Dairies that sell long-life milk without a cold chain need a machine that turns printed carton web into filled, sealed one-litre bricks, each with a pull tab over a pouring hole. We want an aseptic carton filling machine for this. It runs two shifts a day with a daily wash, in a wet hall, and two operators look after it. We expect to build about 60 a year. It is a premium capital machine: sterile packs and running time come before price, but the price still counts.

The dairy already buys the web. It is card with aluminium foil inside and polyethylene on both faces, delivered on heavy reels. The dairy's milk line, cleaning line, services and outgoing conveyor are also fixed. Wherever people work above the floor, they need safe access.

| Item | Target or limit |
|---|---|
| Output | at least 5,000 packs an hour |
| Pack | 90 x 60 x 185 mm |
| Unsterile or leaking packs | at most 1 in 10,000 |
| Sterilant left in the milk | at most 0.5 mg/kg |
| Print position on the pack | within 1.5 mm |
| Carton web | 305 mm wide, 0.4 mm thick, print repeat 265 mm |
| Carton reel | 960 mm across, bore 150 mm, 185 kg |
| Milk and cleaning lines | DN 50, DIN 11866 |
| Outgoing conveyor | top 670 mm above the floor |
| Room for the machine | 7.5 m long, 5.1 m wide, 5.6 m high |
| Mass, ready to run | at most 7 t |
| Electricity | 400 V three-phase, fused at 80 A |
| Other services | air 6 bar, G1/2; water 3 bar, G3/4; steam; exhaust duct 80 mm |
| Raised work areas | ISO 14122-3: rail 1,100 mm high, bearing 300 N/m; toe plate 100 mm. ISO 14122-2: floor 2 kN/m² |

---

**1. What the output asks of the web**

I aim at about 6,000 packs an hour, to leave room for stops. A 55 rpm gear motor through 72 : 80 pulleys turns a camshaft at 49.5 rpm. With two packs a turn that is 5,940 an hour, one every 0.61 s. At a 265 repeat the web runs at 0.437 m/s.

**2. A hanging tube, with the machine stacked around it**

The web becomes a tube that hangs and fills from above. The cross seams are then made below the milk's level, so no air is shut in. Jaws and folder stand under a deck at 2,404; bath, forming tower and tab unit stand on it. The 185 kg reel stays near the floor, its axis at 640, and rolls in on a trolley. On the deck it would need a 2.4 m lift every hour.

**3. Tab first, bath second**

Hole, inner patch and outer tab are made before sterilising, so their tools stay outside the sterile zone and the bath also wets the patch, which will touch the milk. Hot heads need the web at rest. On a running web they would have to travel with it. So a servo roller of 168 indexes half a turn in 0.30 s, and a photocell trims the step. The loop must absorb half a repeat, 133; its dancer stores 2 x 2 x 380 x sin 18° = 470.

The bush that guides the punch (19.96) sits in the same reamed bore as the 20 die, so the cutting gap stays even. The heads are brass, for heat flow.

**4. Ten seconds in peroxide within 0.5 m of length**

I choose 35 % peroxide at just over 70 °C for about 10 s. A flat bath would add about 4 m to a 6.7 m machine. One deep loop would reach 2.2 m below the liquid, into the drive. Two loops over three rollers immerse about 4,650 of web: 4.65 / 0.437 = 10.6 s.

The web weighs 185 kg / 1,765 m, so 0.046 kg/s pass. Warming it takes 0.046 kg/s x 1.5 kJ/kgK x 50 K = 3.4 kW, which comes through a water jacket with a 9 kW heater. Squeeze rollers and hot-air knives then dry the web. A wall dipping 60 into the liquid seals the chamber to about 6 mbar; a breather valve opens at 5. The sheet walls of bath and chamber are 316L.

**5. Two jaw pairs on one camshaft**

A single pair would have to run at 99 strokes a minute, with half the time to heat, cool and cut. Two pairs, half a turn apart, pull in turn and keep the web moving steadily. Each descends 240 in half a turn; the total stroke is 320.

- Cranks would pull at a varying speed, and so vary bath time and seam heat. Separate servos could drive the pairs into each other after a fault. Four cams of nitrided 42CrMo4, keyed to one shaft, do neither.
- Each beam pivots on an eccentric of 0.6 throw. Turned from -60° to +60° during a pull, it changes the stroke by 2 x 0.6 x sin 60° x 770/570 = 1.4, which corrects the print.
- The yokes slide on hardened 50 columns. Rollers on the drive plate's edge stop them turning.

**6. Closing force taken at the seam**

The foil lets induction heat the seam from within, while the bars stay cool. I want 5.5 kN on two rubbers of 160 x 5, or 3.4 N/mm².

The lever spring gives 4,320 N x 400/830 x 0.15 m = 312 N m, which is only 312 / (2 x 0.26) = 600 N at the bars. Hydraulic hooks at both ends of the bar are to do the rest. Without them the cross arm would be a 292 cantilever at 120 N/mm² and would gape at its free end. Held at both ends it sees about 36 N/mm² at the knife's bore. The knife starts 0.37 s after the hooks have shut.

**7. Eight pockets to make a brick**

The folder wheel steps 45° in 0.25 s and rests for 0.35 s. The pack's ears are heated at one rest and pressed at the next. At the pocket floor, radius 130, eight pockets leave 108 each for a 64 opening and its fingers. Twelve would leave 70, too little for the fingers. The side pads' cylinders end their stroke at the pack's width of 90.

**8. Platform and steep stair**

The 4 mm deck spans 600 at most: 2 kN/m² gives 34 N/mm². The standard's 1.5 kN point load is still to be worked out. The left end overhangs its legs by 1,250 and carries the power cabinet, about 450 kg. With the floor load that is 7.8 kN m on two 100 x 50 x 4 beams, or 135 N/mm² if they share it evenly; the rear one, nearer the cabinet's middle, carries more: 4.4 kN m, or 152. With 304 yielding near 210, it needs a 5 mm wall, which brings that to 126. The rear leg stands 415 inside it, so the cross beam above that leg must be calculated too. The worst guardrail post stands 342 from the free corner of the left rail and 582 from the next post: 300 N/m x 0.924² / (2 x 0.582) = 220 N. At 1.02 m this bends its 25 x 5 tube with 168 N/mm².

A comfortable stair with a 180 rise needs a going of 240. Over 13 treads that adds 1.0 m and breaks the width limit. I take 163, at 48°, which makes it a step ladder under the standard.

**9. Making 60 a year**

- Frames, panels, doors and tanks: sawn tube and laser-cut, folded sheet, TIG-welded. This needs no dedicated tooling, but asks for simple bends and reachable seams.
- Jaws (17-4PH), yokes (304) and flaps (316): investment-cast, then reamed in jigs. A sealing jaw milled from solid would start as a block of over 100 kg.
- Cams: laser-cut with stock, then milled and bored in one set-up, so that track and bore agree.
- Shafts, pins and most rollers: turned, with the seats for ball bearings ground.
- Beams and levers: S355 plate, bored and painted.
- Bought: motors, bearings, cam followers, eight identical 63 air cylinders, six identical air heaters, hydraulics, valves and controls.

**10. Order of assembly**

1. Weld and level the base; fit camshaft, motor, levers and beams.
2. Fit folder and belts.
3. Put in each column with its yoke and jaws, then pin the links and rods. Each toothed sector stays with the jaw it was reamed with.
4. Add platform, rails and stair.
5. Build reel housing and tab unit, then bath, tower and cabinets. Centre rings and fill pipe over the jaws.
6. Thread the web, pipe and wire, hang the doors and test with water.

**11. Check against the brief**

| Target | Verdict |
|---|---|
| Output | met while running: 5,940 an hour; **missed with stops**, see below |
| Pack size | to be tested; tools set for 90 x 60 x 185. Flat-sided it holds 89.2 x 59.2 x 184.2 = 973 ml; the bulge that makes a litre must be worked out |
| Unsterile or leaking packs | to be tested; at risk, see below |
| Sterilant residue | to be tested |
| Print position | to be tested; 1.4 of correction per pack |
| Web and reel | met: rollers at least 330 wide, rim 1,020, mandrel 149; about 1 kN on each reel bearing, rated 11 |
| Milk and cleaning lines | met: two DN 50 pipes |
| Conveyor | met: belt top at 669, set to 670 on the feet |
| Room | met: 6.69 x 4.58 x 5.09 of 7.5 x 5.1 x 5.6 m |
| Mass | 5.9 t estimated; to be weighed |
| Electricity | **missed with everything on:** two phases may carry up to 24 + 26 + 31 + 1 = 82 A |
| Other services | connections met: air G1/2, water G3/4, steam G1/2, exhaust 80; consumption to be tested |
| Rail height | **missed: 984** |
| Rail load | to be tested; 168 N/mm² by hand sum, 149 once raised |
| Toe plate | met: 108 for 100 |
| Floor load | **not met** until the rear beam has its 5 mm wall; then to be tested |
| Price | not costed |
| Two shifts, two operators, daily wash | to be tested; life to be worked out for 47,500 cam turns a day |

Weak spots:

- **Hook force.** The M30 cartridge is only 25 across its oil grooves, which leaves room for a piston of about 21. Less the 16 rod, 90 bar pulls on 145 mm² with 1.3 kN, against the 3.4 kN specified for each hook. The cross seam therefore gets less than 5.5 kN. Larger cartridges are needed.
- **Rail height.** The rail must rise by 120, and the knee rail with it to keep gaps under 500. A further post at the free corner then leaves 300 N/m x 0.582 m x 1.14 m = 199 N m on the worst, or 149 N/mm².
- **Electricity.** The transformer for the small heaters loads only two phases. A three-phase one of the same 12.5 kVA, evenly loaded, must replace it: 12,500 / (1.73 x 400) = 18 A instead of 31, for 69 A in all.
- **Stops.** There is one reel place, so the machine stops for each new reel: 1,765 m, or about 67 minutes. The tab strip lasts only 285 m / 0.075 m = 3,800 packs, about 38 minutes. At a stop the pump also empties the bath, then refills it: 2 x 220 l at 40 l/min, or 11 minutes. That leaves at most 5,940 x 38/49 = 4,600 packs an hour. A faster pump and second places for reel and strip are needed.
- **Stair.** The last step up to the deck is 64, not 180, and is a trip hazard. It needs 14 equal rises of 2,404 / 14 = 172, at 46°.
- **Tower access.** The top hatches sit 2.37 m above the deck. They need a railed step, which is not in the model yet.
- **Bath services.** The water jacket and peroxide tank still lack fill and drain connections. Both must be piped, so that nobody pours 35 % peroxide by hand.
- **Sterile hatches.** The shut door should squeeze the 8 mm sponge to 6. With one clamp each it may be squeezed less, so chamber pressure must be checked. The lower hatch opens only 56°; its hinge must move if that hinders washing.
- **Roller motors.** The space for the feed and top motors is small for their rating. Real units must be chosen and room made for them.
- **Reel door.** Its latch is fixed and does not yet lock. A safety switch with a lock must replace its magnetic one, and free the door only once the reel stands still.

**12. Low rail, uneven stair: not yet put right**

The model that follows has none of the changes called for above. Rail, stair, tower access, rear deck beam, bath pump, second places for reel and strip, roller motors, peroxide pipes, reel door lock and hook cartridges hold up its release; the three-phase transformer must be in before the first machine is connected.

design.py (build123d, millimetres) builds the pieces and their assembly, and ends with product, the parts list, where each made piece names the folder of its shop programs. Part 1 of 10:

FILE: design.py
"""Roll-fed aseptic brick carton filler with pull-tab unit, platform and stair: 6,000 one-litre packs an hour.

x runs from the platform's overhanging end to the outfeed, y = 0 is the middle of the web, the stair is toward -y.
Each make_<piece>() is followed by fit(), which places its copies, names what holds them and is its step of assembly.
"""

import functools
import math
from collections import Counter, namedtuple
from contextlib import contextmanager

from build123d import *


UP, DOWN, LEFT, RIGHT, FRONT, BACK = (0, 0, 1), (0, 0, -1), (-1, 0, 0), (1, 0, 0), (0, -1, 0), (0, 1, 0)
SIDES = (-1, 1)
CUT = Mode.SUBTRACT

STAINLESS, ACID_PROOF, ALUMINIUM = "stainless steel 304", "stainless steel 316L", "aluminium 6061-T6"
SHEET = 2  # housings
LEAF = 1.5  # doors
PANEL = 4  # tapped for valves and modules
DOOR_DEEP, DOOR_GAP, DOOR_BEND = 20, 0.2, 4.5
DOOR_OUT = DOOR_DEEP + DOOR_GAP
PANE, PANE_LAP, PANE_CORNER = 5, 15, 30
HANDLE_SPAN = 117
TUBE_CORNER = 1.5  # a box tube's outer radius, in walls
BACKLASH = 0.2
UNDERCUT_WIDE, UNDERCUT_DEEP, UNDERCUT_R, UNDERCUT_SLOPE = 2.5, 0.4, 0.5, 15  # for the grinding wheel at a shoulder, after DIN 509 E
COARSE = {4: 0.7, 5: 0.8, 6: 1, 8: 1.25, 10: 1.5, 12: 1.75, 16: 2, 20: 2.5, 24: 3, 30: 3.5}  # ISO 261

# Pack and web
WEB_WIDE, WEB_THICK, REPEAT, TUBE_D = 305, 0.4, 265, 95
PACK = (90, 60, 185)  # wide, thick, long
JAW_PITCH = 240  # from seam to seam of the filled tube; the rest of a repeat goes round the pack's two shoulders
TUBE_X = 4750
WALL_Y = 200  # face of the plates that carry the web's rollers

# Base frame
POST, POST_WALL = 80, 6
POST_X, POST_Y = (3220, 4350, 5330), 470
POST_FOOT, SILL_Z, HEAD_Z = 150, 240, 2060
SILL_TOP, POST_TOP = SILL_Z + POST / 2, HEAD_Z - POST / 2
FRAME_IN, FRAME_OUT = POST_Y - POST / 2, POST_Y + POST / 2
STUB_X = (3220, 4350, 5025)
FOLDER_END, FOLDER_FOOT_X, FOLDER_FOOT_Y, FOLDER_WAIST = 6180, 6020, 390, 920
FOLDER_RAIL_X = 5650

# Platform
DECK_LONG, DECK_HALF, BEAM_LONG = 5190, 1080, 5065
DECK_UNDER, JOIST_TOP, DECK_PLATE = 2300, 2400, 4
DECK = JOIST_TOP + DECK_PLATE
CROSS_X = (40, 465, 1250, 2050, *STUB_X)
JOIST_Y = (-600, -280, 360, 720)
KERB, KERB_END = 12, DECK_LONG - 4  # the toe plate that carries posts; the joists' end
DECK_SEAMS = (0, 1730, 3460, KERB_END - 64)
TOE_FOOT, TOE_TOP, TOE = 2395, 2512, 4
LEG, LEG_X, LEG_Y = 70, 1250, (-1045, 640)
RAIL, RAIL_TOP, RAIL_KNEE, RAIL_Y, RAIL_BEND = 25, 3375, 2898, 1130, 50
RAIL_END_X, RAIL_CORNER = DECK_LONG + 40, 160
LEFT_POSTS = [362 + 582 * k for k in range(3)]
RIGHT_POSTS = [2648 + 558 * k for k in range(5)]
END_POSTS = (-740, -300, 300, 740)
REAR_POSTS = [683 + 558 * k for k in range(4)] + RIGHT_POSTS

# Stair
TREADS, RISE, GOING, TOP_NOSE_Y = 13, 180, 163, -1275
STAIR_X, STAIR_CLEAR, TREAD_DEEP = 2107, 770, 175
STRINGER_HIGH, STRINGER_WIDE = 140, 40
PITCH = math.atan2(RISE, GOING)
HANDRAIL, HAND_OVER, KNEE_OVER, HAND_TOP = 26.9, 985, 470, 3325
BALUSTER_Y = [-1100 - 512 * k for k in range(5)]

# Louvred power cabinet and ladder
POWER_WIDE, POWER_FRONT, POWER_TOP = 505, -620, 3940
COOLER_X, COOLER_WIDE, COOLER_DEEP, COOLER_Z = 250, 400, 230, (2670, 3950)
LADDER_X, LADDER_CLEAR, LADDER_Y, RUNG_PITCH = 285, 330, -895, 277
EXIT_X, EXIT_Y = 190, [120 + 62 * k for k in range(4)]  # four bundles of cables leave through its floor

# Pull-tab unit and cabinet
BAR, BAR_WALL = 40, 3  # their frames' square tube
UNIT_FRONT, UNIT_BACK = -300, 380
TAB_X, TAB_TOP = (1062, 2900), 4110
TAB_WAIST = (DECK + TAB_TOP) / 2
CABINET_X, CABINET_TOP = (2908, 4238), 4075
CANOPY_TOP = 4462
RISER_X = 2480  # the web comes up through the deck
PUNCH_X, PUNCH_Z, LEVEL_Z = 1250, 3078, 3440
PATCH_X = 1700
TAB_HEAD_X = PATCH_X + 2 * REPEAT
ROLLER_D, INDEX_D, INDEX_X = 80, 168, 2560
FEED_AT, FEED_D = (3180, 4240), 100

# Bath and tower
BATH_X, BATH_Z, BATH_ROLLER_D = (3850, 4343), (DECK + BAR, 3800), 120
WALL_IN, WALL = 196, 4
BATH_ROLLERS = ((3989, 2560), (4109.5, 3540), (4230, 2560))
CHAMBER_X, CHAMBER_HALF, CHAMBER_TOP = (4345, 4890), 320, 4450
HEAD_X, HEAD_TOP = (4270, 4890), 5000
TOP_ROLLERS = ((4350.5, 4850), (4737, 4850))

# Reel housing
REEL_AT, REEL_D, DRUM_R = (2582, 640), 960, 555
SPLICER_X, SPLICER_Z, SPLICER_HALF = (2340, 3056), (1220, 2165), 300

# Main drive and jaws
CAM_AT, MOTOR_AT = (3900, 1300), (4130, 435)
BEAM_AT, BEAM_ARM, BEAM_ROLLER = (3330, 1690), 1340, (570, -50)
LEVER_AT, LEVER_ROLLER, LEVER_ARM = (3590, 1950), 650, 830
FOLLOWER_D, LINK, ROD = 62, 205, 1090
COLUMN_Y, COLUMN_D = 230, 50
YOKE_TOP, YOKE_LUG = 1115, (80, 510)  # pivots' height as the pull begins; the link's pin
JAW_X, JAW_HIGH, JAW_PIN, JAW_OPEN = 72, 260, 150, 26
PULL, SHUTTING, OPENING = 210, (-35, 20), (205, 255)  # degrees of the camshaft
PHASE = {-1: 105, 1: 285}  # front and rear pair as drawn
LEVER_SWING = {-1: (-4.7, 0.8), 1: (-0.2, 5.4)}  # from where each is drawn: its cam's 5.1 degrees, and some to spare

# Final folder
WHEEL_AT, WHEEL_R, CHEEK_Y = (5520, 700), 314, 150
POCKETS, POCKET_FLOOR, POCKET_HALF = 8, 130, 32  # a pack is loaded at 180 degrees, heated at 135 and pressed at 90
BELT_X, BELT_SPAN, BELT_Z, DRUM_D, DRUM_LEAD = (4700, 5905), 630, 626, 81.5, 17


# ---------------------------------------------------------------- features and stock shapes


def pose(x, y, z, out=UP, along=None):
    """A place whose z points out; on a wall its y points up."""
    along = along or (RIGHT if abs(out[2]) > 0.999 else Vector(UP).cross(Vector(out)))
    return Location(Plane((x, y, z), along, out))


def on_y(at, y, side=-1, turn=0):
    """A place on an axis along y through at = (x, z), its z toward that side, its x turned up from +x."""
    return pose(at[0], y, at[1], (0, side, 0), (math.cos(math.radians(turn)), 0, math.sin(math.radians(turn))))


def polar(r, degrees, about=(0, 0)):
    return about[0] + r * math.cos(math.radians(degrees)), about[1] + r * math.sin(math.radians(degrees))


def rect(x0, x1, y0, y1, r=0):
    return [(x0, y0, r), (x1, y0, r), (x1, y1, r), (x0, y1, r)]


def centred(wide, high, r=0):
    return rect(-wide / 2, wide / 2, -high / 2, high / 2, r)


def window(at, size, r=20):
    return rect(at[0] - size[0] / 2, at[0] + size[0] / 2, at[1] - size[1] / 2, at[1] + size[1] / 2, r)


def hexagon(flats):
    return [polar(flats / math.sqrt(3), 60 * k) for k in range(6)]


def oblong(x0, x1, y0, y1):
    """A slot with round ends."""
    return rect(x0, x1, y0, y1, min(x1 - x0, y1 - y0) / 2)


def corners(points):
    """The edges through (point, radius) pairs, each inner corner rounded by its radius."""
    edges, last = [], points[0][0]
    for (a, _), (b, r), (c, _) in zip(points, points[1:], points[2:]):
        u, v = (a - b).normalized(), (c - b).normalized()
        half = math.radians(u.get_angle(v)) / 2
        start, end = b + u * (r / math.tan(half)), b + v * (r / math.tan(half))
        if (start - last).length > 1e-6:
            edges.append(Edge.make_line(last, start))
        if r:
            edges.append(Edge.make_three_point_arc(start, b + (u + v).normalized() * (r / math.sin(half) - r), end))
        last = end
    if (points[-1][0] - last).length > 1e-6:
        edges.append(Edge.make_line(last, points[-1][0]))
    return edges


def outline(shape):
    """A face from a circle (x, y, d), or from corners (x, y) or (x, y, radius)."""
    if isinstance(shape, Face):
        return shape
    if isinstance(shape, tuple):
        return Face(Wire.make_circle(shape[2] / 2, Plane((shape[0], shape[1], 0))))
    points = [(Vector(p[0], p[1]), p[2] if len(p) > 2 else 0) for p in shape]
    (a, _), (b, r), (c, _) = points[-1], points[0], points[1]
    start = (b + (c - b).normalized() * (r / math.tan(math.radians((a - b).get_angle(c - b)) / 2)), 0)
    return Face(Wire(corners([start, *points[1:], points[0], *([start] if r else [])])))


def block(x0, x1, y0, y1, z0, z1, mode=Mode.ADD):
    with Locations(((x0 + x1) / 2, (y0 + y1) / 2, (z0 + z1) / 2)):
        Box(abs(x1 - x0), abs(y1 - y0), abs(z1 - z0), mode=mode)


def boss(d, start, way, length, mode=Mode.ADD):
    with Locations(pose(*start, way)):
        Cylinder(d / 2, length, align=(Align.CENTER, Align.CENTER, Align.MIN), mode=mode)


def bore(d, start, way, length):
    boss(d, start, way, length, CUT)


def prism(shape, low, high, plane=Plane.XY, mode=Mode.ADD):
    extrude(plane.offset(low) * outline(shape), high - low, dir=plane.z_dir, mode=mode)


def pierce(cuts, low, high, plane=Plane.XY):
    if cuts:
        extrude([plane.offset(low) * outline(c) for c in cuts], high - low, dir=plane.z_dir, mode=CUT)


def plate(shape, thick, cuts=()):
    """A flat piece; its face is z = 0 and it lies below."""
    with BuildPart() as part:
        prism(shape, -thick, 0)
        pierce(cuts, -thick, 0)
    return part.part


def pan(shape, thick, flanges, cuts=(), radius=0):
    """A sheet with its face on z = 0 and its edges folded down to those depths; corners run anticlockwise. Inside radius: one thickness at least."""
    points, inner = [Vector(p[0], p[1]) for p in shape], max(radius, thick)
    n, r = len(points), inner + thick
    flanges = flanges if isinstance(flanges, (list, tuple)) else [flanges] * n
    ways = [(points[(k + 1) % n] - points[k]).normalized() for k in range(n)]
    flat, reliefs = [], []
    for k in range(n):
        before, after = r * bool(flanges[k - 1]), r * bool(flanges[k])
        flat.append(points[k] + (ways[k] * before - ways[k - 1] * after) / ways[k - 1].cross(ways[k]).Z)
        reliefs.append(thick * bool(before and after and ways[k - 1].dot(ways[k]) > 0.1))
    with BuildPart() as part:
        prism([(p.X, p.Y) for p in flat], -thick, 0)
        for k, deep in enumerate(flanges):
            if deep:
                section = [(0, 0), (0, -thick), (inner, -thick, inner), (inner, -deep), (r, -deep), (r, 0, r)]
                long = (flat[(k + 1) % n] - flat[k]).length
                prism(section, reliefs[(k + 1) % n], long - reliefs[k], Plane(flat[(k + 1) % n], ways[k].cross(Vector(UP)), -ways[k]))
        pierce(cuts, -thick, 0)
    return part.part


def fold_section(path, thick):
    """The section of a folded strip that lies to the left of path. Inside radius: one thickness."""
    points = [Vector(*p) for p in path]
    ways = [(b - a).normalized() for a, b in zip(points, points[1:])]
    near, far = [], []
    for p, u, v in zip(points, [ways[0], *ways], [*ways, ways[-1]]):
        q = p + Vector(UP).cross(u + v) * (thick / (1 + u.dot(v)))
        turn = u.cross(v).Z
        radii = (0, 0) if abs(turn) < 1e-9 else (2 * thick, thick) if turn > 0 else (thick, 2 * thick)
        near.append((p.X, p.Y, radii[0]))
        far.append((q.X, q.Y, radii[1]))
    return near + far[::-1]


def folded(path, thick, wide):
    """A strip folded along path, centred on z = 0."""
    with BuildPart() as part:
        prism(fold_section(path, thick), -wide / 2, wide / 2)
    return part.part


def box_tube(wide, high, wall, long):
    with BuildPart() as part:
        with BuildSketch():
            RectangleRounded(wide, high, TUBE_CORNER * wall)
            RectangleRounded(wide - 2 * wall, high - 2 * wall, (TUBE_CORNER - 1) * wall, mode=CUT)
        extrude(amount=long)
    return part.part


def turned(profile):
    """A piece about z, from its corners (radius, z)."""
    with BuildPart() as part:
        revolve(Plane.XZ * outline(profile), Axis.Z)
    return part.part


def stepped(start, *steps, hole=0):
    """A shaft or sleeve along z from start: each step is (diameter, z where it ends)."""
    profile = [(hole / 2, start)]
    for d, end in steps:
        profile += [(d / 2, profile[-1][1]), (d / 2, end)]
    return turned([*profile, (hole / 2, profile[-1][1])])


def undercut(r, shoulder, way):
    """The corners of a rounded relief in a seat that runs that way from its shoulder."""
    floor = UNDERCUT_WIDE - UNDERCUT_DEEP / math.tan(math.radians(UNDERCUT_SLOPE))
    return [(r - UNDERCUT_DEEP, shoulder, UNDERCUT_R), (r - UNDERCUT_DEEP, shoulder + way * floor), (r, shoulder + way * UNDERCUT_WIDE)][::way]


def shaft(start, *steps, hole=0, edge=1, lead_in=0, ground=False):
    """As stepped(), with both ends chamfered by edge, or each by its own, and the bore's by lead_in. ground: its shoulders are undercut."""
    side, (first, last) = [], edge if isinstance(edge, tuple) else (edge, edge)
    for (d, z), (after, _) in zip(steps, steps[1:]):
        side += undercut(d / 2, z, -1) if ground and d < after else [(d / 2, z)]
        side += undercut(after / 2, z, 1) if ground and after < d else [(after / 2, z)]
    r0, r1, end = steps[0][0] / 2, steps[-1][0] / 2, steps[-1][1]
    inside = [(hole / 2 + lead_in, end), (hole / 2, end - lead_in), (hole / 2, start + lead_in)]
    return turned(list(dict.fromkeys([(hole / 2 + lead_in, start), (r0 - first, start), (r0, start + first), *side, (r1, end - last), (r1 - last, end), *inside])))


def stud(d, shoulder, end):
    """The steps of a threaded end and its relief, DIN 76."""
    return (round(d - 1.5 * COARSE[d], 1), shoulder + 2 * COARSE[d]), (d, end)


def bent(points, d, wall, radius):
    """A tube, or with no wall a rod, bent through points; a point's fourth number is its own radius."""
    path = Wire(corners([(Vector(p[:3]), (*p, radius)[3]) for p in points]))
    with BuildPart() as part:
        with BuildSketch(Plane(points[0], z_dir=Vector(points[1][:3]) - Vector(points[0]))):
            Circle(d / 2)
            if wall:
                Circle(d / 2 - wall, mode=CUT)
        sweep(path=path)
    return part.part


def cope(d, at, way, away):
    """The hole saw's diameter, centre and way that notch a tube's end for a tube of d through at; the saw is 2 larger."""
    return d + 2, Vector(at) + Vector(away), way


def notch(copes):
    for d, centre, way in copes:
        bore(d, tuple(centre - Vector(way) * 100), way, 200)


def lap(wheels, off, closed):
    """The edges of a line led round wheels (x, y, radius), off to its right; a negative radius is passed clockwise."""
    rims = [(Vector(x, y), r + off) for x, y, r in wheels]
    runs = []
    for (a, ra), (b, rb) in zip(rims, rims[1:] + rims[:closed]):
        heading = math.atan2((b - a).Y, (b - a).X) - math.asin((rb - ra) / (b - a).length)
        right = Vector(math.sin(heading), -math.cos(heading))
        runs.append((a + right * ra, b + right * rb))
    edges = [Edge.make_line(*run) for run in runs]
    return edges + [Edge.make_tangent_arc(b, b - a, c) for (a, b), (c, _) in zip(runs, runs[1:] + runs[:closed])]


def belt(wheels, thick, wide):
    with BuildPart() as part:
        prism(Face(Wire(lap(wheels, thick, True)), [Wire(lap(wheels, 0, True))]), -wide / 2, wide / 2)
    return part.part


def gear(module, teeth, which, back=()):
    """A face with those involute teeth, 20 degrees, closed by the corners back; tooth 0 points along x."""
    pitch = module * teeth / 2
    base = pitch * math.cos(math.radians(20))
    involute = lambda r: math.tan(math.acos(min(base / r, 1))) - math.acos(min(base / r, 1))
    half = lambda r: math.degrees((math.pi * module / 2 - BACKLASH) / (2 * pitch) + involute(pitch) - involute(r))
    radii = [pitch + module * share for share in (-1.25, -0.9, -0.5, 0, 0.5, 1)]
    flanks = [[Vector(polar(r, 360 * k / teeth + side * half(r))) for r in radii[::-side]] for k in which for side in SIDES]
    lands = [Edge.make_line(a[-1], b[0]) for a, b in zip(flanks, flanks[1:])]
    rest = corners([(flanks[-1][-1], 0), *((Vector(x, y), r) for x, y, r in back), (flanks[0][0], 0)])
    return Face(Wire([*(Edge.make_spline(flank) for flank in flanks), *lands, *rest]))


# ---------------------------------------------------------------- the parts list

PIECES, MAKERS, PLACES, HOLES, SOCKETS = {}, {}, {}, {}, {}
BODIES, SEAMS, ORDER, LAST_STEPS = {"frame": []}, [], [[]], []
JOINTS, STOPS, LOOPS, COUPLES, FOLLOWERS, SPRINGS, DRIVES = [], [], [], [], [], [], []
CLEARANCE = {4: 4.5, 5: 5.5, 6: 6.6, 8: 9, 10: 11, 12: 13.5, 16: 17.5}  # ISO 273, medium
KEY_HOLE = {8: 15, 16: 36}  # passes a screw's head and its key or socket


def screw_holes(name, part):
    """The holes that screws and wiring ask of a piece, in its own coordinates: (diameter, start, way, depth, tapped)."""
    room, found = part.bounding_box(), {}
    for place in PLACES[name]:
        for at, d, deep, tapped in HOLES.get(name, []):
            axis = Plane(place.inverse() * at)
            spots = [axis.origin - axis.z_dir * (k + 0.5) for k in range(int(deep))]
            if any(all(a < v < b for a, v, b in zip(room.min, p, room.max)) for p in spots):
                found[tuple(round(v, 1) for v in axis.origin), d] = (d, tuple(axis.origin), tuple(-axis.z_dir), deep, tapped)
    return list(found.values())


def listed(entry):
    """Enters make_<piece>() in the parts list; the piece's last features are its sockets and the holes for its screws, ties and cables."""

    def enter(make):
        name = make.__name__[5:].replace("_", " ").capitalize()

        @functools.cache
        @functools.wraps(make)
        def drilled():
            blank = make()
            with BuildPart() as part:
                add(blank)
                for socket in SOCKETS.get(name, []):
                    boss(*socket)
                for d, start, way, deep, _ in screw_holes(name, blank):
                    bore(d, start, way, deep)
            return part.part

        PIECES[name] = entry if "bought" in entry else {"folder": make.__name__[5:], **entry}
        MAKERS[name], PLACES[name] = drilled, []
        return drilled

    return enter


def made(material=STAINLESS, finish=None, **more):
    return listed({"material": material, "finish": finish or material, **more})


def bought(sold_as, grams, material=STAINLESS, finish=None, **more):
    return listed({"bought": sold_as, "grams": grams, "material": material, "finish": finish or material, **more})


def thread(d, pitch, start, end, male=False):
    return {"male": male, "d": d, "pitch": pitch, "from": start, "to": end}


def stud_thread(d, shoulder, end):
    return thread(d, COARSE[d], (0, 0, shoulder + math.copysign(2 * COARSE[d], end - shoulder)), (0, 0, end), True)


def step(put, way, travel, then=()):
    """way: a direction, a list of moves from the place outward, or a word for what is laid in place; then: further moves."""
    way = [tuple(Vector(way) * travel), *then] if then else way
    how = {"in_place": way} if isinstance(way, str) else {"path": way} if isinstance(way, list) else {"from": way, "travel": travel}
    ORDER[-1].append({"put": put, **(how if ORDER[-1] else {})})


def fit(name, places, way=None, travel=60, body="frame", then=(), **joins):
    """Places copies of a piece, which come from way or else along their own z. joins: weld="Sill" and the like."""
    names, ways = [], {}
    for place in places if isinstance(places, list) else [places]:
        PLACES[name].append(place)
        names.append(f"{name}-{len(PLACES[name])}")
        ways.setdefault(None if way else tuple(round(v, 6) + 0 for v in Plane(place).z_dir), []).append(names[-1])
    for own, put in ways.items():
        step(put, way or own, travel, then)
    BODIES.setdefault(body, []).extend(names)
    SEAMS.extend((copy, body, others.split(", "), kind) for copy in names for kind, others in joins.items())
    return names


@contextmanager
def group(name, way, travel=100, last=False, **more):
    """What is fitted within is built aside, and then put in as one. last: it waits until the machine is wired."""
    ORDER.append([])
    yield
    steps = ORDER.pop()
    ORDER[-1].append({"group": name, "steps": steps})
    step(["@" + name], way, travel)
    ORDER[-1][-1].update(more)
    if last:
        LAST_STEPS.extend([ORDER[-1].pop(-2), ORDER[-1].pop()])


def joint(name, at, axis, span=None, on="frame", kind="hinge", **more):
    JOINTS.append({"name": name, "type": kind, "on": on, "moves": name, "at": tuple(at), "axis": tuple(axis), **({"range": span} if span else {}), **more})


def drive(name, by, rated, peak, speed, brake=False):
    DRIVES.append({"joint": name, "by": by, "rated": rated, "peak": peak, "speed": round(speed), "brake": brake})


@functools.cache
def make_screw(standard, d, long):
    with BuildPart() as part:
        boss(d, (0, 0, 0), DOWN, long)
        if standard == "ISO4017":
            flats, high = {6: (10, 4), 8: (13, 5.3), 10: (16, 6.4), 12: (18, 7.5), 16: (24, 10)}[d]
            prism(hexagon(flats), 0, high)
        else:
            head, socket = {4: (7, 3), 5: (8.5, 4), 6: (10, 5), 8: (13, 6), 10: (16, 8), 12: (18, 10), 16: (24, 14)}[d]
            boss(head, (0, 0, 0), UP, d)
            prism(hexagon(socket), 0.45 * d, d, mode=CUT)
    return part.part


def screws(d, long, places, through, into, bolt=False, body="frame", then=(), reach=0):
    """Screws with their heads on places; they give clearance holes to the pieces "through", and tapped ones to those "into"."""
    standard = "ISO4017" if bolt else "ISO4762"
    name = f"{'Bolt' if bolt else 'Screw'} M{d}x{long}"
    PIECES[name] = {"bought": f"{standard} M{d}x{long}", "finish": STAINLESS}
    MAKERS[name] = functools.partial(make_screw, standard, d, long)
    PLACES.setdefault(name, [])
    for others, hole in ((through, (CLEARANCE[d], long, False)), (into, (d, long + d / 2, True))):
        for other in filter(None, others.split(", ")):
            if "folder" in PIECES[other]:
                HOLES.setdefault(other, []).extend((at, *hole) for at in places)
    return fit(name, places, travel=long + reach + 2, body=body, then=then)


@functools.cache
def make_nut(d):
    """Self-locking."""
    flats, high = {8: (13, 9.2)}[d]
    with BuildPart() as part:
        prism(hexagon(flats), 0, 0.85 * d)
        boss(flats - 1, (0, 0, 0), UP, high)
        bore(d, (0, 0, 0), UP, high)
    return part.part


def nuts(d, places):
    name = f"Nut M{d}"
    PIECES[name], MAKERS[name] = {"bought": f"ISO7040 M{d}", "finish": STAINLESS}, functools.partial(make_nut, d)
    PLACES.setdefault(name, [])
    return fit(name, places, travel=2 * d + 2)


def sunk_screws(d, long, places, tube, deep, between, into, bolt=False):
    """Screws that pass a box tube's near wall at places and seat that deep on its far one, so that they can't crush it."""
    HOLES.setdefault(tube, []).extend((at, KEY_HOLE[d], deep / 2, False) for at in places)
    screws(d, long, [at * Pos(0, 0, -deep) for at in places], f"{tube}, {between}", into, bolt, reach=deep)


def spots(place, points, z=0, flip=False):
    """Places at points (x, y) on the plane z of a place; flipped, they look the other way."""
    return [place * pose(x, y, z, DOWN if flip else UP) for x, y in points]


def square(side):
    return [(a * side / 2, b * side / 2) for a in SIDES for b in SIDES]


@functools.cache
def copies(name):
    return [MAKERS[name]().moved(place) for place in PLACES[name]]


def joins():
    """Each seam joins a copy to those copies of the pieces named for it that lie against it in its body."""
    room = {f"{name}-{k}": copy.bounding_box(optimal=False) for name in PLACES for k, copy in enumerate(copies(name), 1)}

    def against(a, b):
        shared = sorted(min(q, s) - max(p, r) for p, q, r, s in zip(room[a].min, room[a].max, room[b].min, room[b].max))
        return a != b and shared[0] > -0.3 and shared[1] > 1

    found = {}
    for copy, body, others, kind in SEAMS:
        for other in BODIES[body]:
            if {other, other.rpartition("-")[0]} & set(others) and against(copy, other):
                found.setdefault(frozenset((copy, other)), [copy, other, kind])
    return list(found.values())


# ---------------------------------------------------------------- fittings that several modules share

AXLE_SEAT, HOUSING_SEAT, BEARING_WIDE = 30.01, 61.98, 16  # 6206: k6 and N7
SHAFT_OVER = 0.02  # motor shafts are m6
HINGE_D, HINGE_OFF, HINGE_LONG, HINGE_PIN, HINGE_LIFT = 10, 6, 100, 6, 20
HINGE = "stainless weld-on bullet hinge 10 x 100, 30 kg a pair"
BUTTON_THREAD = [thread(22, 1, (0, 0, 0), (0, 0, -43), True)]  # IEC 60947-5-1, for a hole of 22.3


def hinge_half(end):
    """A barrel with its weld land toward -x."""
    add(turned([(0, 0), (HINGE_D / 2, 0), (HINGE_D / 2, end * (HINGE_LONG / 2 - 4)), (3, end * HINGE_LONG / 2), (0, end * HINGE_LONG / 2)]))
    block(-HINGE_OFF, 0, -4, 4, 0, end * (HINGE_LONG / 2 - 5))


@bought(HINGE, 40)
def make_hinge_pin():
    with BuildPart() as part:
        hinge_half(-1)
        boss(HINGE_PIN, (0, 0, 0), UP, HINGE_LIFT)
    return part.part


@bought(HINGE, 30)
def make_hinge_socket():
    with BuildPart() as part:
        hinge_half(1)
        bore(HINGE_PIN + 0.2, (0, 0, 0), UP, HINGE_LIFT + 2)
    return part.part


@bought("bridge handle 117, M6 inserts", 60, "PA6-GF30", "black plastic", threads=[thread(6, 1, (0, s * HANDLE_SPAN / 2, 0), (0, s * HANDLE_SPAN / 2, 13)) for s in SIDES])
def make_handle():
    out, inner = HANDLE_SPAN / 2 + 9, HANDLE_SPAN / 2 - 9
    with BuildPart() as part:
        prism([(-out, 0), (-inner, 0), (-inner, 29, 8), (inner, 29, 8), (inner, 0), (out, 0), (out, 42, 20), (-out, 42, 20)], -9, 9, Plane.YZ)
        pierce([(0, s * HANDLE_SPAN / 2, 6) for s in SIDES], 0, 13)
    return part.part


@bought("emergency stop button 22 mm, 40 mm head, twist release, 2 NC", 60, "PA6", "red plastic", threads=BUTTON_THREAD)
def make_stop_button():
    return turned([(0, -47), (11, -47), (11, 1), (14.75, 1), (14.75, 20), (20, 20), (20, 39, 8), (0, 39)])


@bought("emergency stop legend disc 75, self-adhesive", 5, "PVC", "yellow plastic")
def make_stop_disc():
    return stepped(0, (75, 1), hole=22.3)


@bought("push button 22 mm, 1 NO, 24 V", 35, "PA6", "black plastic", threads=BUTTON_THREAD)
def make_push_button():
    return stepped(-43, (22, 0), (29.5, 11), (22, 14))


@bought("ball knob 50 with M10 stud", 90, "bakelite", "black plastic", threads=[thread(10, 1.5, (0, 0, 0), (0, 0, -10), True)])
def make_ball_knob():
    return turned([(0, -10), (5, -10), (5, 0), (10, 0), (10, 22), (27, 22, 14), (27, 64, 22), (0, 64)])


@bought("ring nut M22 x 1 for buttons", 2, "PA6", "black plastic", threads=[thread(22, 1, (0, 0, 0), (0, 0, 6))])
def make_button_nut():
    return stepped(0, (29, 6), hole=22)


def buttons(at, panel, thick, stop=None, pushes=(), body="frame"):
    if stop:
        fit("Stop disc", at * Pos(*stop), body=body, glue=panel)
        fit("Stop button", at * Pos(*stop), body=body)
    fit("Push button", spots(at, pushes), body=body)
    fit("Button nut", spots(at, [stop] * bool(stop) + list(pushes), -thick, True), body=body)


WELD_LUG, LUG_THICK = (62, 20), 12
BEAM_VENTS_X, DRIVE_DOOR_SCREW, REEL_PLATE_SCREW = (87, 783), (-500, 188), (2630, 135)


@made()
def make_weld_lug():
    return plate(centred(*WELD_LUG), LUG_THICK)


@contextmanager
def screwed_box(name, piece, seat, deep, onto, edges, body="frame", thick=SHEET):
    """A box that comes off with its fittings: at edges (x, y, way) screws pass its sides into lugs that are welded onto that piece."""
    out, heads = tuple(Plane(seat).z_dir), [seat * pose(x, y, WELD_LUG[1] / 2 - deep, way) for x, y, way in edges]
    fit("Weld lug", [at * Pos(0, 0, -thick) for at in heads], out, body=body, weld=onto)
    with group(name, out, deep + 10):
        fit(piece, seat, body=body)
        yield
    screws(6, 12, heads, piece, "Weld lug", True, body)


def pane(wide, high, thick=PANE, cuts=()):
    return plate(centred(wide + 2 * PANE_LAP, high + 2 * PANE_LAP, PANE_CORNER), thick, cuts)


def leaf(wide, high, cuts=()):
    return pan(centred(wide, high), LEAF, DOOR_DEEP, cuts, DOOR_BEND)


@contextmanager
def door(name, piece, at, edge, heights, frame, swing, handles=(), glass=None, away=None, ajar=0, switch=None, last=True):
    """Hangs a leaf by its edge at x = edge on two hinges, held ajar by so many degrees; what is fitted within goes onto the leaf first. switch: its place and what holds it."""
    face, side = Plane(at), math.copysign(1, edge)
    pins = [face.from_local_coords((edge + side * HINGE_OFF, y, HINGE_OFF - DOOR_OUT)) for y in heights]
    out, aside = tuple(face.z_dir), tuple(face.x_dir * side)
    if switch:
        door_switch(name, *switch)
    fit("Hinge pin", [pose(*pin, UP, out) for pin in pins], out, weld=frame)
    axis = tuple(face.z_dir.cross(face.x_dir * side))
    held = {"turn": {"at": tuple(pins[0]), "axis": axis, "angle": ajar}} if ajar else {}
    with group(name, [(0, 0, HINGE_LIFT + 1), away or tuple(face.z_dir * 150)], last=last, **held):
        fit(piece, at, body=name)
        fit("Hinge socket", [pose(*pin, UP, aside) for pin in pins], aside, body=name, weld=piece)
        yield
        if switch:
            door_magnet(switch[0], name, piece)
        if glass:
            fit(glass[0], at * Pos(*glass[1:], -LEAF), tuple(-face.z_dir), body=name, glue=piece)
        for x, y in handles:
            fit("Handle", at * Pos(x, y), body=name)
            screws(6, 12, spots(at, [(x, y + s * HANDLE_SPAN / 2) for s in SIDES], -LEAF, True), piece, "Handle", True, name)
    joint(name, pins[0], axis, (0, swing), lifts_off=True)


def plain_door(*how, **more):
    with door(*how, **more):
        pass


@bought("BEARING 6206", 70, "bearing steel 100Cr6")
def make_roller_bearing_inner():
    return stepped(0, (40.2, 16), hole=30)


@bought("BEARING 6206", 130, "bearing steel 100Cr6")
def make_roller_bearing_outer():
    return stepped(0, (62, 16), hole=40.3)


def bearing(places, inner, outer, travel=30):
    """Ball bearings; inner and outer: the body and the piece that each ring is pressed on or into."""
    rings = fit("Roller bearing inner", places, travel=travel, body=inner[0], press=inner[1])
    ORDER[-1].pop()
    fit("Roller bearing outer", places, travel=travel, body=outer[0], press=outer[1])
    ORDER[-1][-1]["put"] += rings


def unit(fixed, moving, at, body, on="frame", way=None, travel=80, held=None, **joins):
    """A bought unit's two parts, in one step. held: what joins the fixed one; joins: the moving one."""
    case = fit(fixed, at, way, travel, on, **(held or {}))
    ORDER[-1].pop()
    output = fit(moving, at, way, travel, body, **joins)
    ORDER[-1][-1]["put"] = case + output
    return case + output


TURN_CLAMP, CLAMP_D, CLAMP_WING, CLAMP_OFF = "stainless weld-on door clamp with wedge wing, 800 N, unlocked by a square key", 13, 10, 8.5


@bought(TURN_CLAMP, 30)
def make_clamp_post():
    with BuildPart() as part:
        add(stepped(0, (CLAMP_D, DOOR_OUT), (8, DOOR_OUT + CLAMP_WING), (CLAMP_D, DOOR_OUT + CLAMP_WING + 4)))
        block(-CLAMP_D / 2 - 1, CLAMP_D / 2 + 1, -SWITCH_SEAM / 2, SWITCH_SEAM / 2, 0, 3)
    return part.part


@bought(TURN_CLAMP, 40)
def make_clamp_wing():
    with BuildPart() as part:
        prism(oblong(-24, 24, -CLAMP_D / 2, CLAMP_D / 2), DOOR_OUT, DOOR_OUT + CLAMP_WING)
        bore(8.1, (0, 0, DOOR_OUT), UP, CLAMP_WING)
    return part.part


def door_clamp(name, seat, edge, wall, heights=(0,)):
    """One at each height holds the free edge of the door that was hung last, and is turned with a key."""
    clamps, out = [f"{name} clamp", f"{name} upper clamp"][: len(heights)], tuple(Plane(seat).z_dir)
    JOINTS[-1]["after"] = dict.fromkeys(clamps, 90)
    for clamp, y in zip(clamps, heights):
        post = seat * Pos(edge + CLAMP_OFF, y, -DOOR_OUT)
        with group(clamp, out, last=True):
            pair = unit("Clamp post", "Clamp wing", post, clamp, held={"weld": wall})
        joint(clamp, post.position, out, holds_by=pair)


def flange_housing(side, bolts, hole, flange, hub, high, rim):
    with BuildPart() as part:
        prism(centred(side, side, (side - bolts) / 2), 0, flange)
        boss(hub, (0, 0, 0), UP, high)
        pierce([(0, 0, rim + 0.1), *((x, y, hole) for x, y in square(bolts))], 0, high)
    return part.part


PRESS_CYLINDER = "corrosion-proof air cylinder ISO 21287, bore 63, stroke 25, spring return, rod secured against turning"
PRESS_STROKE, CYLINDER_SIDE, CYLINDER_LONG, CYLINDER_BOLTS, ROD_PROUD = 25, 75.5, 74, square(56.5), 8
AIR_PORT = (0, -CYLINDER_SIDE / 2, CYLINDER_LONG - 8)  # G1/8
TIE_BRIDGE = (-CYLINDER_SIDE / 2 - 6, 0, 45)


@bought(PRESS_CYLINDER, 807, ALUMINIUM)
def make_press_cylinder():
    """Its front face is z = 0, and the rod comes out toward -z."""
    with BuildPart() as part:
        prism(centred(CYLINDER_SIDE, CYLINDER_SIDE, 6), 0, CYLINDER_LONG)
        pierce([(x, y, 6.8) for x, y in CYLINDER_BOLTS], 0, CYLINDER_LONG)
        bore(16.1, (0, 0, 0), UP, 60)
        for z in (CYLINDER_LONG - AIR_PORT[2], AIR_PORT[2]):
            bore(9.7, (*AIR_PORT[:2], z), BACK, 8)
        x, _, z = TIE_BRIDGE
        block(x, -CYLINDER_SIDE / 2, -8, 8, z - 4, z + 4)
        block(x + 2, -CYLINDER_SIDE / 2, -4, 4, z - 4, z + 4, CUT)
    return part.part


@bought(PRESS_CYLINDER, 98, threads=[thread(10, 1.5, (0, 0, -ROD_PROUD), (0, 0, 8))])
def make_press_cylinder_rod():
    return turned([(5, -ROD_PROUD), (8, -ROD_PROUD), (8, 60), (0, 60), (0, 8), (5, 8)])


def air_cylinder(name, seat, piece, on="frame", stroke=PRESS_STROKE):
    """A cylinder screwed to that piece; the body of that name slides with its rod, by stroke until it meets its work."""
    by = unit("Press cylinder", "Press cylinder rod", seat, name, on)
    screws(6, 90, spots(seat, CYLINDER_BOLTS[::3], CYLINDER_LONG), "Press cylinder", piece, body=on)
    joint(name, seat.position, -Plane(seat).z_dir, (0, stroke), on, "slide")
    drive(name, by, 1680, 1870, 300)


@bought("photoelectric sensor M18, diffuse, 100 mm, PNP 24 V, plug M12", 55, threads=[thread(18, 1, (0, 0, 0), (0, 0, -6), True)])
def make_photocell():
    """IEC 60947-5-2, with its lock nut on z = 0; it looks toward -z."""
    with BuildPart() as part:
        add(stepped(-6, (18, 36), (12, 48)))
        prism(hexagon(24), 0, 4)
    return part.part


def flanged_motor(side, circle, hole, flange, spigot, proud, output, long):
    """Its flange seats on z = 0, and the shaft points to -z."""
    with BuildPart() as part:
        prism(centred(side, side, 6), 0, flange)
        prism([polar(side / 2 / math.cos(math.pi / 8), 22.5 + 45 * k) for k in range(8)], flange, long)
        boss(spigot, (0, 0, 0), DOWN, proud)
        pierce([(*polar(circle / 2, 45 + 90 * k), hole) for k in range(4)], 0, flange)
        pierce([(*polar(circle / 2, 45 + 90 * k), 1.8 * hole) for k in range(4)], flange, long)
        bore(output + 0.1, (0, 0, -proud), UP, proud + 40)
    return part.part


def keyed_output(d, long, wide, proud):
    with BuildPart() as part:
        boss(d + SHAFT_OVER, (0, 0, -long), UP, long + 40)
        block(0, d / 2 + proud, -wide / 2, wide / 2, 1 - long, -long / 2.5)
    return part.part


def keyway(d, wide, deep):
    """DIN 6885, in a hub, toward +x."""
    return rect(0, d / 2 + deep, -wide / 2, wide / 2)


def key(wide, x0, x1, z0, z1, mode=Mode.ADD):
    """DIN 6885 A along z, or the seat for it."""
    prism(oblong(-wide / 2, wide / 2, z0, z1), min(x0, x1), max(x0, x1), Plane.YZ, mode)


def shoulder_screw(long):
    """ISO 7379, 20 with M16; the shoulder seats on z = 0."""
    with BuildPart() as part:
        add(shaft(-20, (16, 0), (19.95, long + EYE_PLAY), (30, long + 14)))
        pierce([hexagon(10)], long + 6, long + 14)
    return part.part


SWITCH_D, SWITCH_REACH, SWITCH_LAP, SWITCH_GAP = 24, 30, 8, DOOR_OUT - LEAF  # the lap: behind a sheet's edge; the gap: from a frame to the inside of its door
SWITCH_SEAM = 50  # length of its weld
SWITCHES = {}


@bought("coded safety switch 24 x 10 with holding magnet 60 N, 2 OSSD, 24 V, IP69K, on a stainless weld-on angle", 70, STAINLESS, "dark grey plastic")
def make_door_switch():
    with BuildPart() as part:
        add(shaft(0, (SWITCH_D, 10), edge=(0, 1)))
        block(-SWITCH_REACH, 13, -13, 13, -3, 0)
        block(-SWITCH_REACH, 3 - SWITCH_REACH, -13, 13, -22, 0)
        block(-SWITCH_REACH, SWITCH_LAP + 2 - SWITCH_REACH, -SWITCH_SEAM / 2, SWITCH_SEAM / 2, -3, 0)
    return part.part


@bought("coded magnet 24 x 5 for the safety switch, self-adhesive", 12, "PBT-GF30", "dark grey plastic")
def make_door_magnet():
    return stepped(0, (SWITCH_D, 5))


def door_switch(name, at, frame, way=None):
    """The catch and interlock of that door; its angle is welded to the side of the frame, which lies toward -x."""
    SWITCHES[name], = fit("Door switch", at, way, 30, weld=frame)
    return at


def door_magnet(at, body, piece):
    """It faces the switch that stands at that place."""
    fit("Door magnet", spots(at, [(0, 0)], SWITCH_GAP, True), travel=12, body=body, glue=piece)


TRAY_LONG, TRAY_WIDE, TRAY_DEEP, LANE, TIE_PITCH = 1300, 156, 12, 36, 100


@made()
def make_cable_tray():
    """Four lanes along x; each bundle is tied to the bar between two slots."""
    slots = [window((TIE_PITCH * (k + 0.5), y * LANE - 4 * int(y / 2)), (70, 24 - 8 * abs(int(y / 2))), 5) for k in range(TRAY_LONG // TIE_PITCH) for y in range(-2, 3)]
    return pan(rect(0, TRAY_LONG, -TRAY_WIDE / 2 - 4, TRAY_WIDE / 2 + 4), LEAF, (TRAY_DEEP, 0, TRAY_DEEP, 0), slots)


# ---------------------------------------------------------------- base frame: TIG-welded square tube on six feet

CAP_BOLTS = [(0, s * 62) for s in SIDES]
CAP_PLATE = 10
DECK_STUB = DECK_UNDER - CAP_PLATE - HEAD_Z - POST / 2
FEET = [(x, s * y) for x, y in ((POST_X[0], POST_Y), (POST_X[1], POST_Y), (FOLDER_FOOT_X, FOLDER_FOOT_Y)) for s in SIDES]


def base_tube(long):
    return box_tube(POST, POST, POST_WALL, long)


@made()
def make_base_post():
    return base_tube(POST_TOP - POST_FOOT)


@made()
def make_drive_sill():
    return base_tube(POST_X[1] - POST_X[0] - POST)


@made()
def make_jaw_sill():
    return base_tube(POST_X[2] - POST_X[1] - POST)


@made()
def make_cross_rail():
    return base_tube(2 * FRAME_IN)


@made()
def make_folder_sill():
    return base_tube(FOLDER_END - POST_X[2] - POST / 2)


@made()
def make_head_rail():
    return base_tube(POST_X[2] - POST_X[0] + POST)


@made()
def make_deck_stub():
    return base_tube(DECK_STUB)


def bar(long):
    return box_tube(BAR, BAR, BAR_WALL, long)


@made()
def make_unit_tie():
    """Also the posts at the folder's end."""
    return bar(UNIT_DEEP - 2 * BAR)


@made()
def make_cap_plate():
    return plate(centred(POST, 2 * POST, 6), CAP_PLATE)


@made(threads=[thread(30, 3.5, (0, 0, 0), (0, 0, -20))])
def make_foot_plate():
    return plate(centred(POST, POST, 6), 20, [(0, 0, 30)])


def levelling_foot(profile, flats, thick, seat):
    """With its lock nut run up against the seat."""
    with BuildPart() as part:
        add(turned(profile))
        prism(hexagon(flats), seat - thick, seat)
    return part.part


@bought("hygienic levelling foot M30 with lock nut, base 90, 30 kN", 2210, threads=[thread(30, 3.5, (0, 0, POST_FOOT - 20), (0, 0, 180), True)])
def make_machine_foot():
    return levelling_foot([(0, 0), (45, 0), (45, 14), (24, 30), (24, 70), (29, 70), (29, 112), (15, 112), (15, 180), (0, 180)], 46, 15, POST_FOOT - 20)


fit("Base post", [Pos(x, s * POST_Y, POST_FOOT) for x in POST_X for s in SIDES], UP)
fit("Drive sill", [pose(POST_X[0] + POST / 2, s * POST_Y, SILL_Z, RIGHT) for s in SIDES], DOWN, 140, weld="Base post")
fit("Jaw sill", [pose(POST_X[1] + POST / 2, s * POST_Y, SILL_Z, RIGHT) for s in SIDES], DOWN, 140, weld="Base post")
fit("Folder sill", [pose(POST_X[2] + POST / 2, s * POST_Y, SILL_Z, RIGHT) for s in SIDES], weld="Base post")
fit("Cross rail", [pose(x, FRAME_IN, SILL_Z, FRONT) for x in (*POST_X, FOLDER_RAIL_X, FOLDER_FOOT_X - POST)], DOWN, 140, weld="Base post, Folder sill")
fit("Cross rail", pose(TUBE_X, FRAME_IN, SILL_Z, FRONT), DOWN, 140, weld="Jaw sill")
fit("Unit tie", [Pos(FOLDER_END - BAR / 2, s * POST_Y, SILL_TOP) for s in SIDES], weld="Folder sill")
fit("Folder sill", [pose(POST_X[2] + POST / 2, -POST_Y, FOLDER_WAIST, RIGHT), pose(FOLDER_END, POST_Y, FOLDER_WAIST, LEFT)], RIGHT, weld="Base post, Unit tie")
fit("Head rail", [pose(POST_X[0] - POST / 2, s * POST_Y, HEAD_Z, RIGHT) for s in SIDES], UP, weld="Base post")
fit("Cross rail", [pose(x, FRAME_IN, HEAD_Z, FRONT) for x in POST_X[::2]], UP, 100, weld="Head rail")
fit("Deck stub", [Pos(x, s * POST_Y, HEAD_Z + POST / 2) for x in STUB_X for s in SIDES], weld="Head rail")
fit("Cap plate", [Pos(x, s * POST_Y, DECK_UNDER) for x in STUB_X for s in SIDES], weld="Deck stub")
fit("Deck stub", [Pos(x, y, POST_FOOT) for x, y in FEET[4:]], UP, 140, weld="Cross rail, Folder sill")
fit("Foot plate", [Pos(x, y, POST_FOOT) for x, y in FEET], DOWN, weld="Base post, Deck stub")
fit("Machine foot", spots(Pos(), FEET), DOWN)


# ---------------------------------------------------------------- main drive: cams, lifting beams and jaw levers

DRIVE_PLATE, DRIVE_PLATE_Z = 20, (1150, POST_TOP - 5)
PLATE_IN = FRAME_IN - DRIVE_PLATE
CAM_THICK, ARM_THICK, LINK_THICK, EYE_LONG = 25, 25, 16, 20
EYE_PROUD, EYE_PLAY = (EYE_LONG - LINK_THICK) / 2, 0.3  # the bush stands out of the rolled plate, and alone sets the end play on its pin
BEAM_Y, LIFT_CAM_Y, JAW_CAM_Y, LEVER_Y, PULLEY_Y = 220, 248, 300, 328, 150  # their inner faces
PULLEY_WIDE, PULLEY_TEETH, BELT_PITCH = 60, (72, 80), 14
CAM_BORE, CAM_KEY, CAM_KEY_X, CAM_KEY_Y, CAM_HALF = 60, (60, 18, 4.4), (23, 34), (252, 322), 505
SEAT_END, PIVOT_SEAT, SPACER_KEY = JAW_CAM_Y + CAM_THICK, 35, (CAM_BORE, 20, 4.9)
ARM_JOURNAL, ARM_BORE, ARM_BEARING = 40, 52, 36  # RNA 69/32
ARM_PROUD = (ARM_BEARING - ARM_THICK) / 2
CAM_SEATS, ARM_PIVOT = (CAM_BORE, CAM_BORE + 0.03), (ARM_JOURNAL, PIVOT_SEAT + 0.05)  # journal, seat
LEVER_SEAT, BEAM_SEAT, SEAT_THICK = (400, -40), (130, 70), 10  # where the springs' seats lie on the arms' edges
SPRING_LONG, SPRING_FREE, SPRING_D, SPRING_WIRE, SPRING_COILS = 240, 294, 94, 14, 9.5  # 80 N/mm: 310 N m on the shut jaws, 385 as they stop opening
BOSS_LONG, THROW, THROW_TURN = PLATE_IN - BEAM_Y - ARM_THICK - 0.2, 0.6, 60  # the design correction: 1.4 more or less web for a pack

CORRECTOR_AT, CORRECTOR_END = (BEAM_AT[0] + THROW, BEAM_AT[1]), PLATE_IN - BEAM_Y + ARM_PROUD + 0.2 - 4
STEPPER_SPIGOT, STEPPER_BOLTS, ECCENTRIC_KEY, STEPPER_SOCKET = 73, square(69.6), (14, 5, 2.3), 35  # NEMA 34
TRACK_X, TRACK_Z = 4423, (1290, 1680)  # the drive plate's edge, on which a yoke's guide rollers run
MOTOR_BED, MOTOR_FEET, MOTOR_KEY = 15, ((-85, 85), (35, 240)), (40, 12, 3.3)
BRACKET_THICK, FLAP_CAM_Y = 20, (52, 62)
OILER_AT, GROMMETS = (3970, 1740), ((-372, 1085), (300, 560), (300, 880), (300, 1050))  # (x, z) on the drive plates; (y, z) on the end sheet: water, air, signals, power
ALLOY, PAINTED = "alloy steel 42CrMo4", "light grey paint"


def yoke_z(angle):
    """Down by one filled pack in half a turn, and up again on a cycloid."""
    angle %= 360
    s = max(angle - PULL, 0) / (360 - PULL)
    return YOKE_TOP - JAW_PITCH * angle / 180 + 2 * JAW_PITCH * (s - math.sin(2 * math.pi * s) / (2 * math.pi))


def jaw_angle(angle):
    angle = (angle - SHUTTING[0]) % 360 + SHUTTING[0]
    eased = lambda start, end: (1 - math.cos(math.pi * min(max((angle - start) / (end - start), 0), 1))) / 2
    return JAW_OPEN * (1 - eased(*SHUTTING) + eased(*OPENING))


def heading(a, b):
    return math.degrees(math.atan2(b[1] - a[1], b[0] - a[0]))


def arm_angle(pivot, arm, pin, link, side):
    """How an arm stands when a link joins its end to pin."""
    far = math.dist(pivot, pin)
    return heading(pivot, pin) + side * math.degrees(math.acos((arm**2 + far**2 - link**2) / (2 * arm * far)))


def yoke_pin(angle):
    return TUBE_X - YOKE_LUG[0], yoke_z(angle) + YOKE_LUG[1]


def jaw_pin(angle):
    return polar(JAW_PIN, 90 + jaw_angle(angle), (TUBE_X - JAW_X, yoke_z(angle)))


def beam_angle(angle):
    return arm_angle(BEAM_AT, BEAM_ARM, yoke_pin(angle), LINK, 1)


def lever_angle(angle):
    return arm_angle(LEVER_AT, LEVER_ARM, jaw_pin(angle), ROD, -1)


def beam_roller(angle):
    return polar(math.hypot(*BEAM_ROLLER), beam_angle(angle) + heading((0, 0), BEAM_ROLLER), BEAM_AT)


def lever_roller(angle):
    return polar(LEVER_ROLLER, lever_angle(angle), LEVER_AT)


def spring_seat(pivot, at, y, turn):
    """The place of a spring's seat on an arm's edge; its z points along the spring."""
    return on_y(pivot, y, -1, turn) * pose(*at, 0, (0, math.copysign(1, at[1]), 0)) * Pos(0, 0, SEAT_THICK)


def lever_seats(side):
    """The seat on the frame, and the one on that side's lever."""
    shut, seat = (spring_seat(LEVER_AT, LEVER_SEAT, side * (LEVER_Y + ARM_THICK / 2), lever_angle(PHASE[s])) for s in (-1, side))
    return shut * pose(0, 0, SPRING_LONG, DOWN), seat


def beam_seats(side):
    y = side * (BEAM_Y + ARM_THICK / 2)
    return pose(BEAM_AT[0] + BEAM_SEAT[0], y, POST_TOP - SEAT_THICK, DOWN), spring_seat(BEAM_AT, BEAM_SEAT, y, beam_angle(PHASE[side]))


def spring_ends(seats):
    """The middles of a spring's ends; on a seat that leans it stands on its rim."""
    way = (seats[1].position - seats[0].position).normalized()
    return [at.position - way * s * SPRING_D / 2 * abs(math.tan(math.radians(way.get_angle(Plane(at).z_dir)))) for s, at in zip(SIDES, seats)]


def disc_cam(roller):
    path = [Vector(polar(math.dist(CAM_AT, roller(a)), heading(CAM_AT, roller(a)) - a)) for a in range(0, 360, 2)]
    rim = [p - Vector(UP).cross(path[(k + 1) % len(path)] - path[k - 1]).normalized() * (FOLLOWER_D / 2) for k, p in enumerate(path)]
    holes = [(*polar(150, 30 + 60 * k), 90) for k in range(6)]
    return plate(Face(Wire([Edge.make_spline(rim, periodic=True)])), CAM_THICK, [(0, 0, CAM_BORE), keyway(*CAM_KEY), *holes])


def pulley_radius(teeth):
    return BELT_PITCH * teeth / (2 * math.pi) - 1.4


def toothed_pulley(r, wide, hub, keyed):
    (d, long), hole = hub, keyed[0]
    with BuildPart() as part:
        add(turned([(hole / 2, 0), (r, 0), (r, wide), (r - 15, wide), (r - 15, 15), (d / 2, 15), (d / 2, long), (hole / 2, long)]))
        pierce([keyway(*keyed)], 0, long)
    return part.part


def at_cam(point):
    return point[0] - CAM_AT[0], point[1] - CAM_AT[1]


def tapped_through(thick, *holes):
    """The threads of holes (x, y, d, pitch) in a plate."""
    return [thread(d, pitch, (x, y, 0), (x, y, -thick)) for x, y, d, pitch in holes]


OILER_TAP = (*at_cam(OILER_AT), 12, 1.5)


@made(threads=tapped_through(DRIVE_PLATE, OILER_TAP))
def make_drive_plate():
    (x0, z0), (x1, z1) = at_cam((POST_X[0] - 30, DRIVE_PLATE_Z[0])), at_cam((POST_X[1] + 30, DRIVE_PLATE_Z[1]))
    (x2, low), (_, high) = (at_cam((TRACK_X, z)) for z in TRACK_Z)
    shape = [(x0, z0), (-38, z0), (-38, 38, 38), (38, 38, 38), (38, z0), (x1, z0), (x1, low, 20), (x2, low, 10), (x2, high, 10), (x1, high, 20), (x1, z1), (x0, z1)]
    windows = [rect(-460, -140, -70, 180, 40), rect(160, 370, -70, 240, 40), rect(-190, 30, 200, 520, 40), rect(110, 370, 410, 620, 40), window(at_cam(BEAM_AT), (92, 92), 6)]
    return plate(shape, DRIVE_PLATE, [*windows, OILER_TAP[:3]])


@made()
def make_beam_boss():
    with BuildPart() as part:
        add(shaft(0, (140, 30), (90, BOSS_LONG), hole=55, edge=2))
        bore(STEPPER_SPIGOT, (0, 0, 0), UP, 3)
        bore(HOUSING_SEAT, (0, 0, 0), UP, BEARING_WIDE + 4)
        bore(HOUSING_SEAT, (0, 0, BOSS_LONG), DOWN, BEARING_WIDE + ARM_PROUD)
    return part.part


@made()
def make_lever_boss():
    return shaft(0, (90, PLATE_IN - LEVER_Y - ARM_THICK - ARM_PROUD - 0.2), hole=PIVOT_SEAT, edge=2)


@made()
def make_spring_seat():
    inside = SPRING_D / 2 - SPRING_WIRE
    return turned([(0, -SEAT_THICK), (SPRING_D / 2 + 1, -SEAT_THICK), (SPRING_D / 2 + 1, 0), (inside - 1, 0), (inside - 4, 15), (0, 15)])


@made()
def make_motor_bed():
    """The motor slides in its slots to tighten the belt. A second one carries the hydraulic pack."""
    slots = [oblong(x - 35, x + 35, PULLEY_Y - 19 - y, PULLEY_Y - 1 - y) for x in MOTOR_FEET[0] for y in MOTOR_FEET[1]]
    return plate(centred(340, 2 * FRAME_OUT - 20, 10), MOTOR_BED, [rect(-105, 105, PULLEY_Y - 10, PULLEY_Y + PULLEY_WIDE + 10, 10), *slots])


@made()
def make_column_bracket():
    return plate(rect(-70, 70, FLAP_CAM_Y[1], FRAME_OUT - 10, 10), BRACKET_THICK)


@made()
def make_drive_end_sheet():
    return plate(rect(25 - FRAME_IN, FRAME_IN - 25, SILL_TOP - 30, DECK_UNDER - 12), LEAF, [(-y, z, 50) for y, z in GROMMETS])


KEY_SEATS = ((1, *CAM_KEY_Y), (-1, -CAM_KEY_Y[1], -CAM_KEY_Y[0]), (-1, -PULLEY_Y - 80, -PULLEY_Y - 10))  # side, from, to
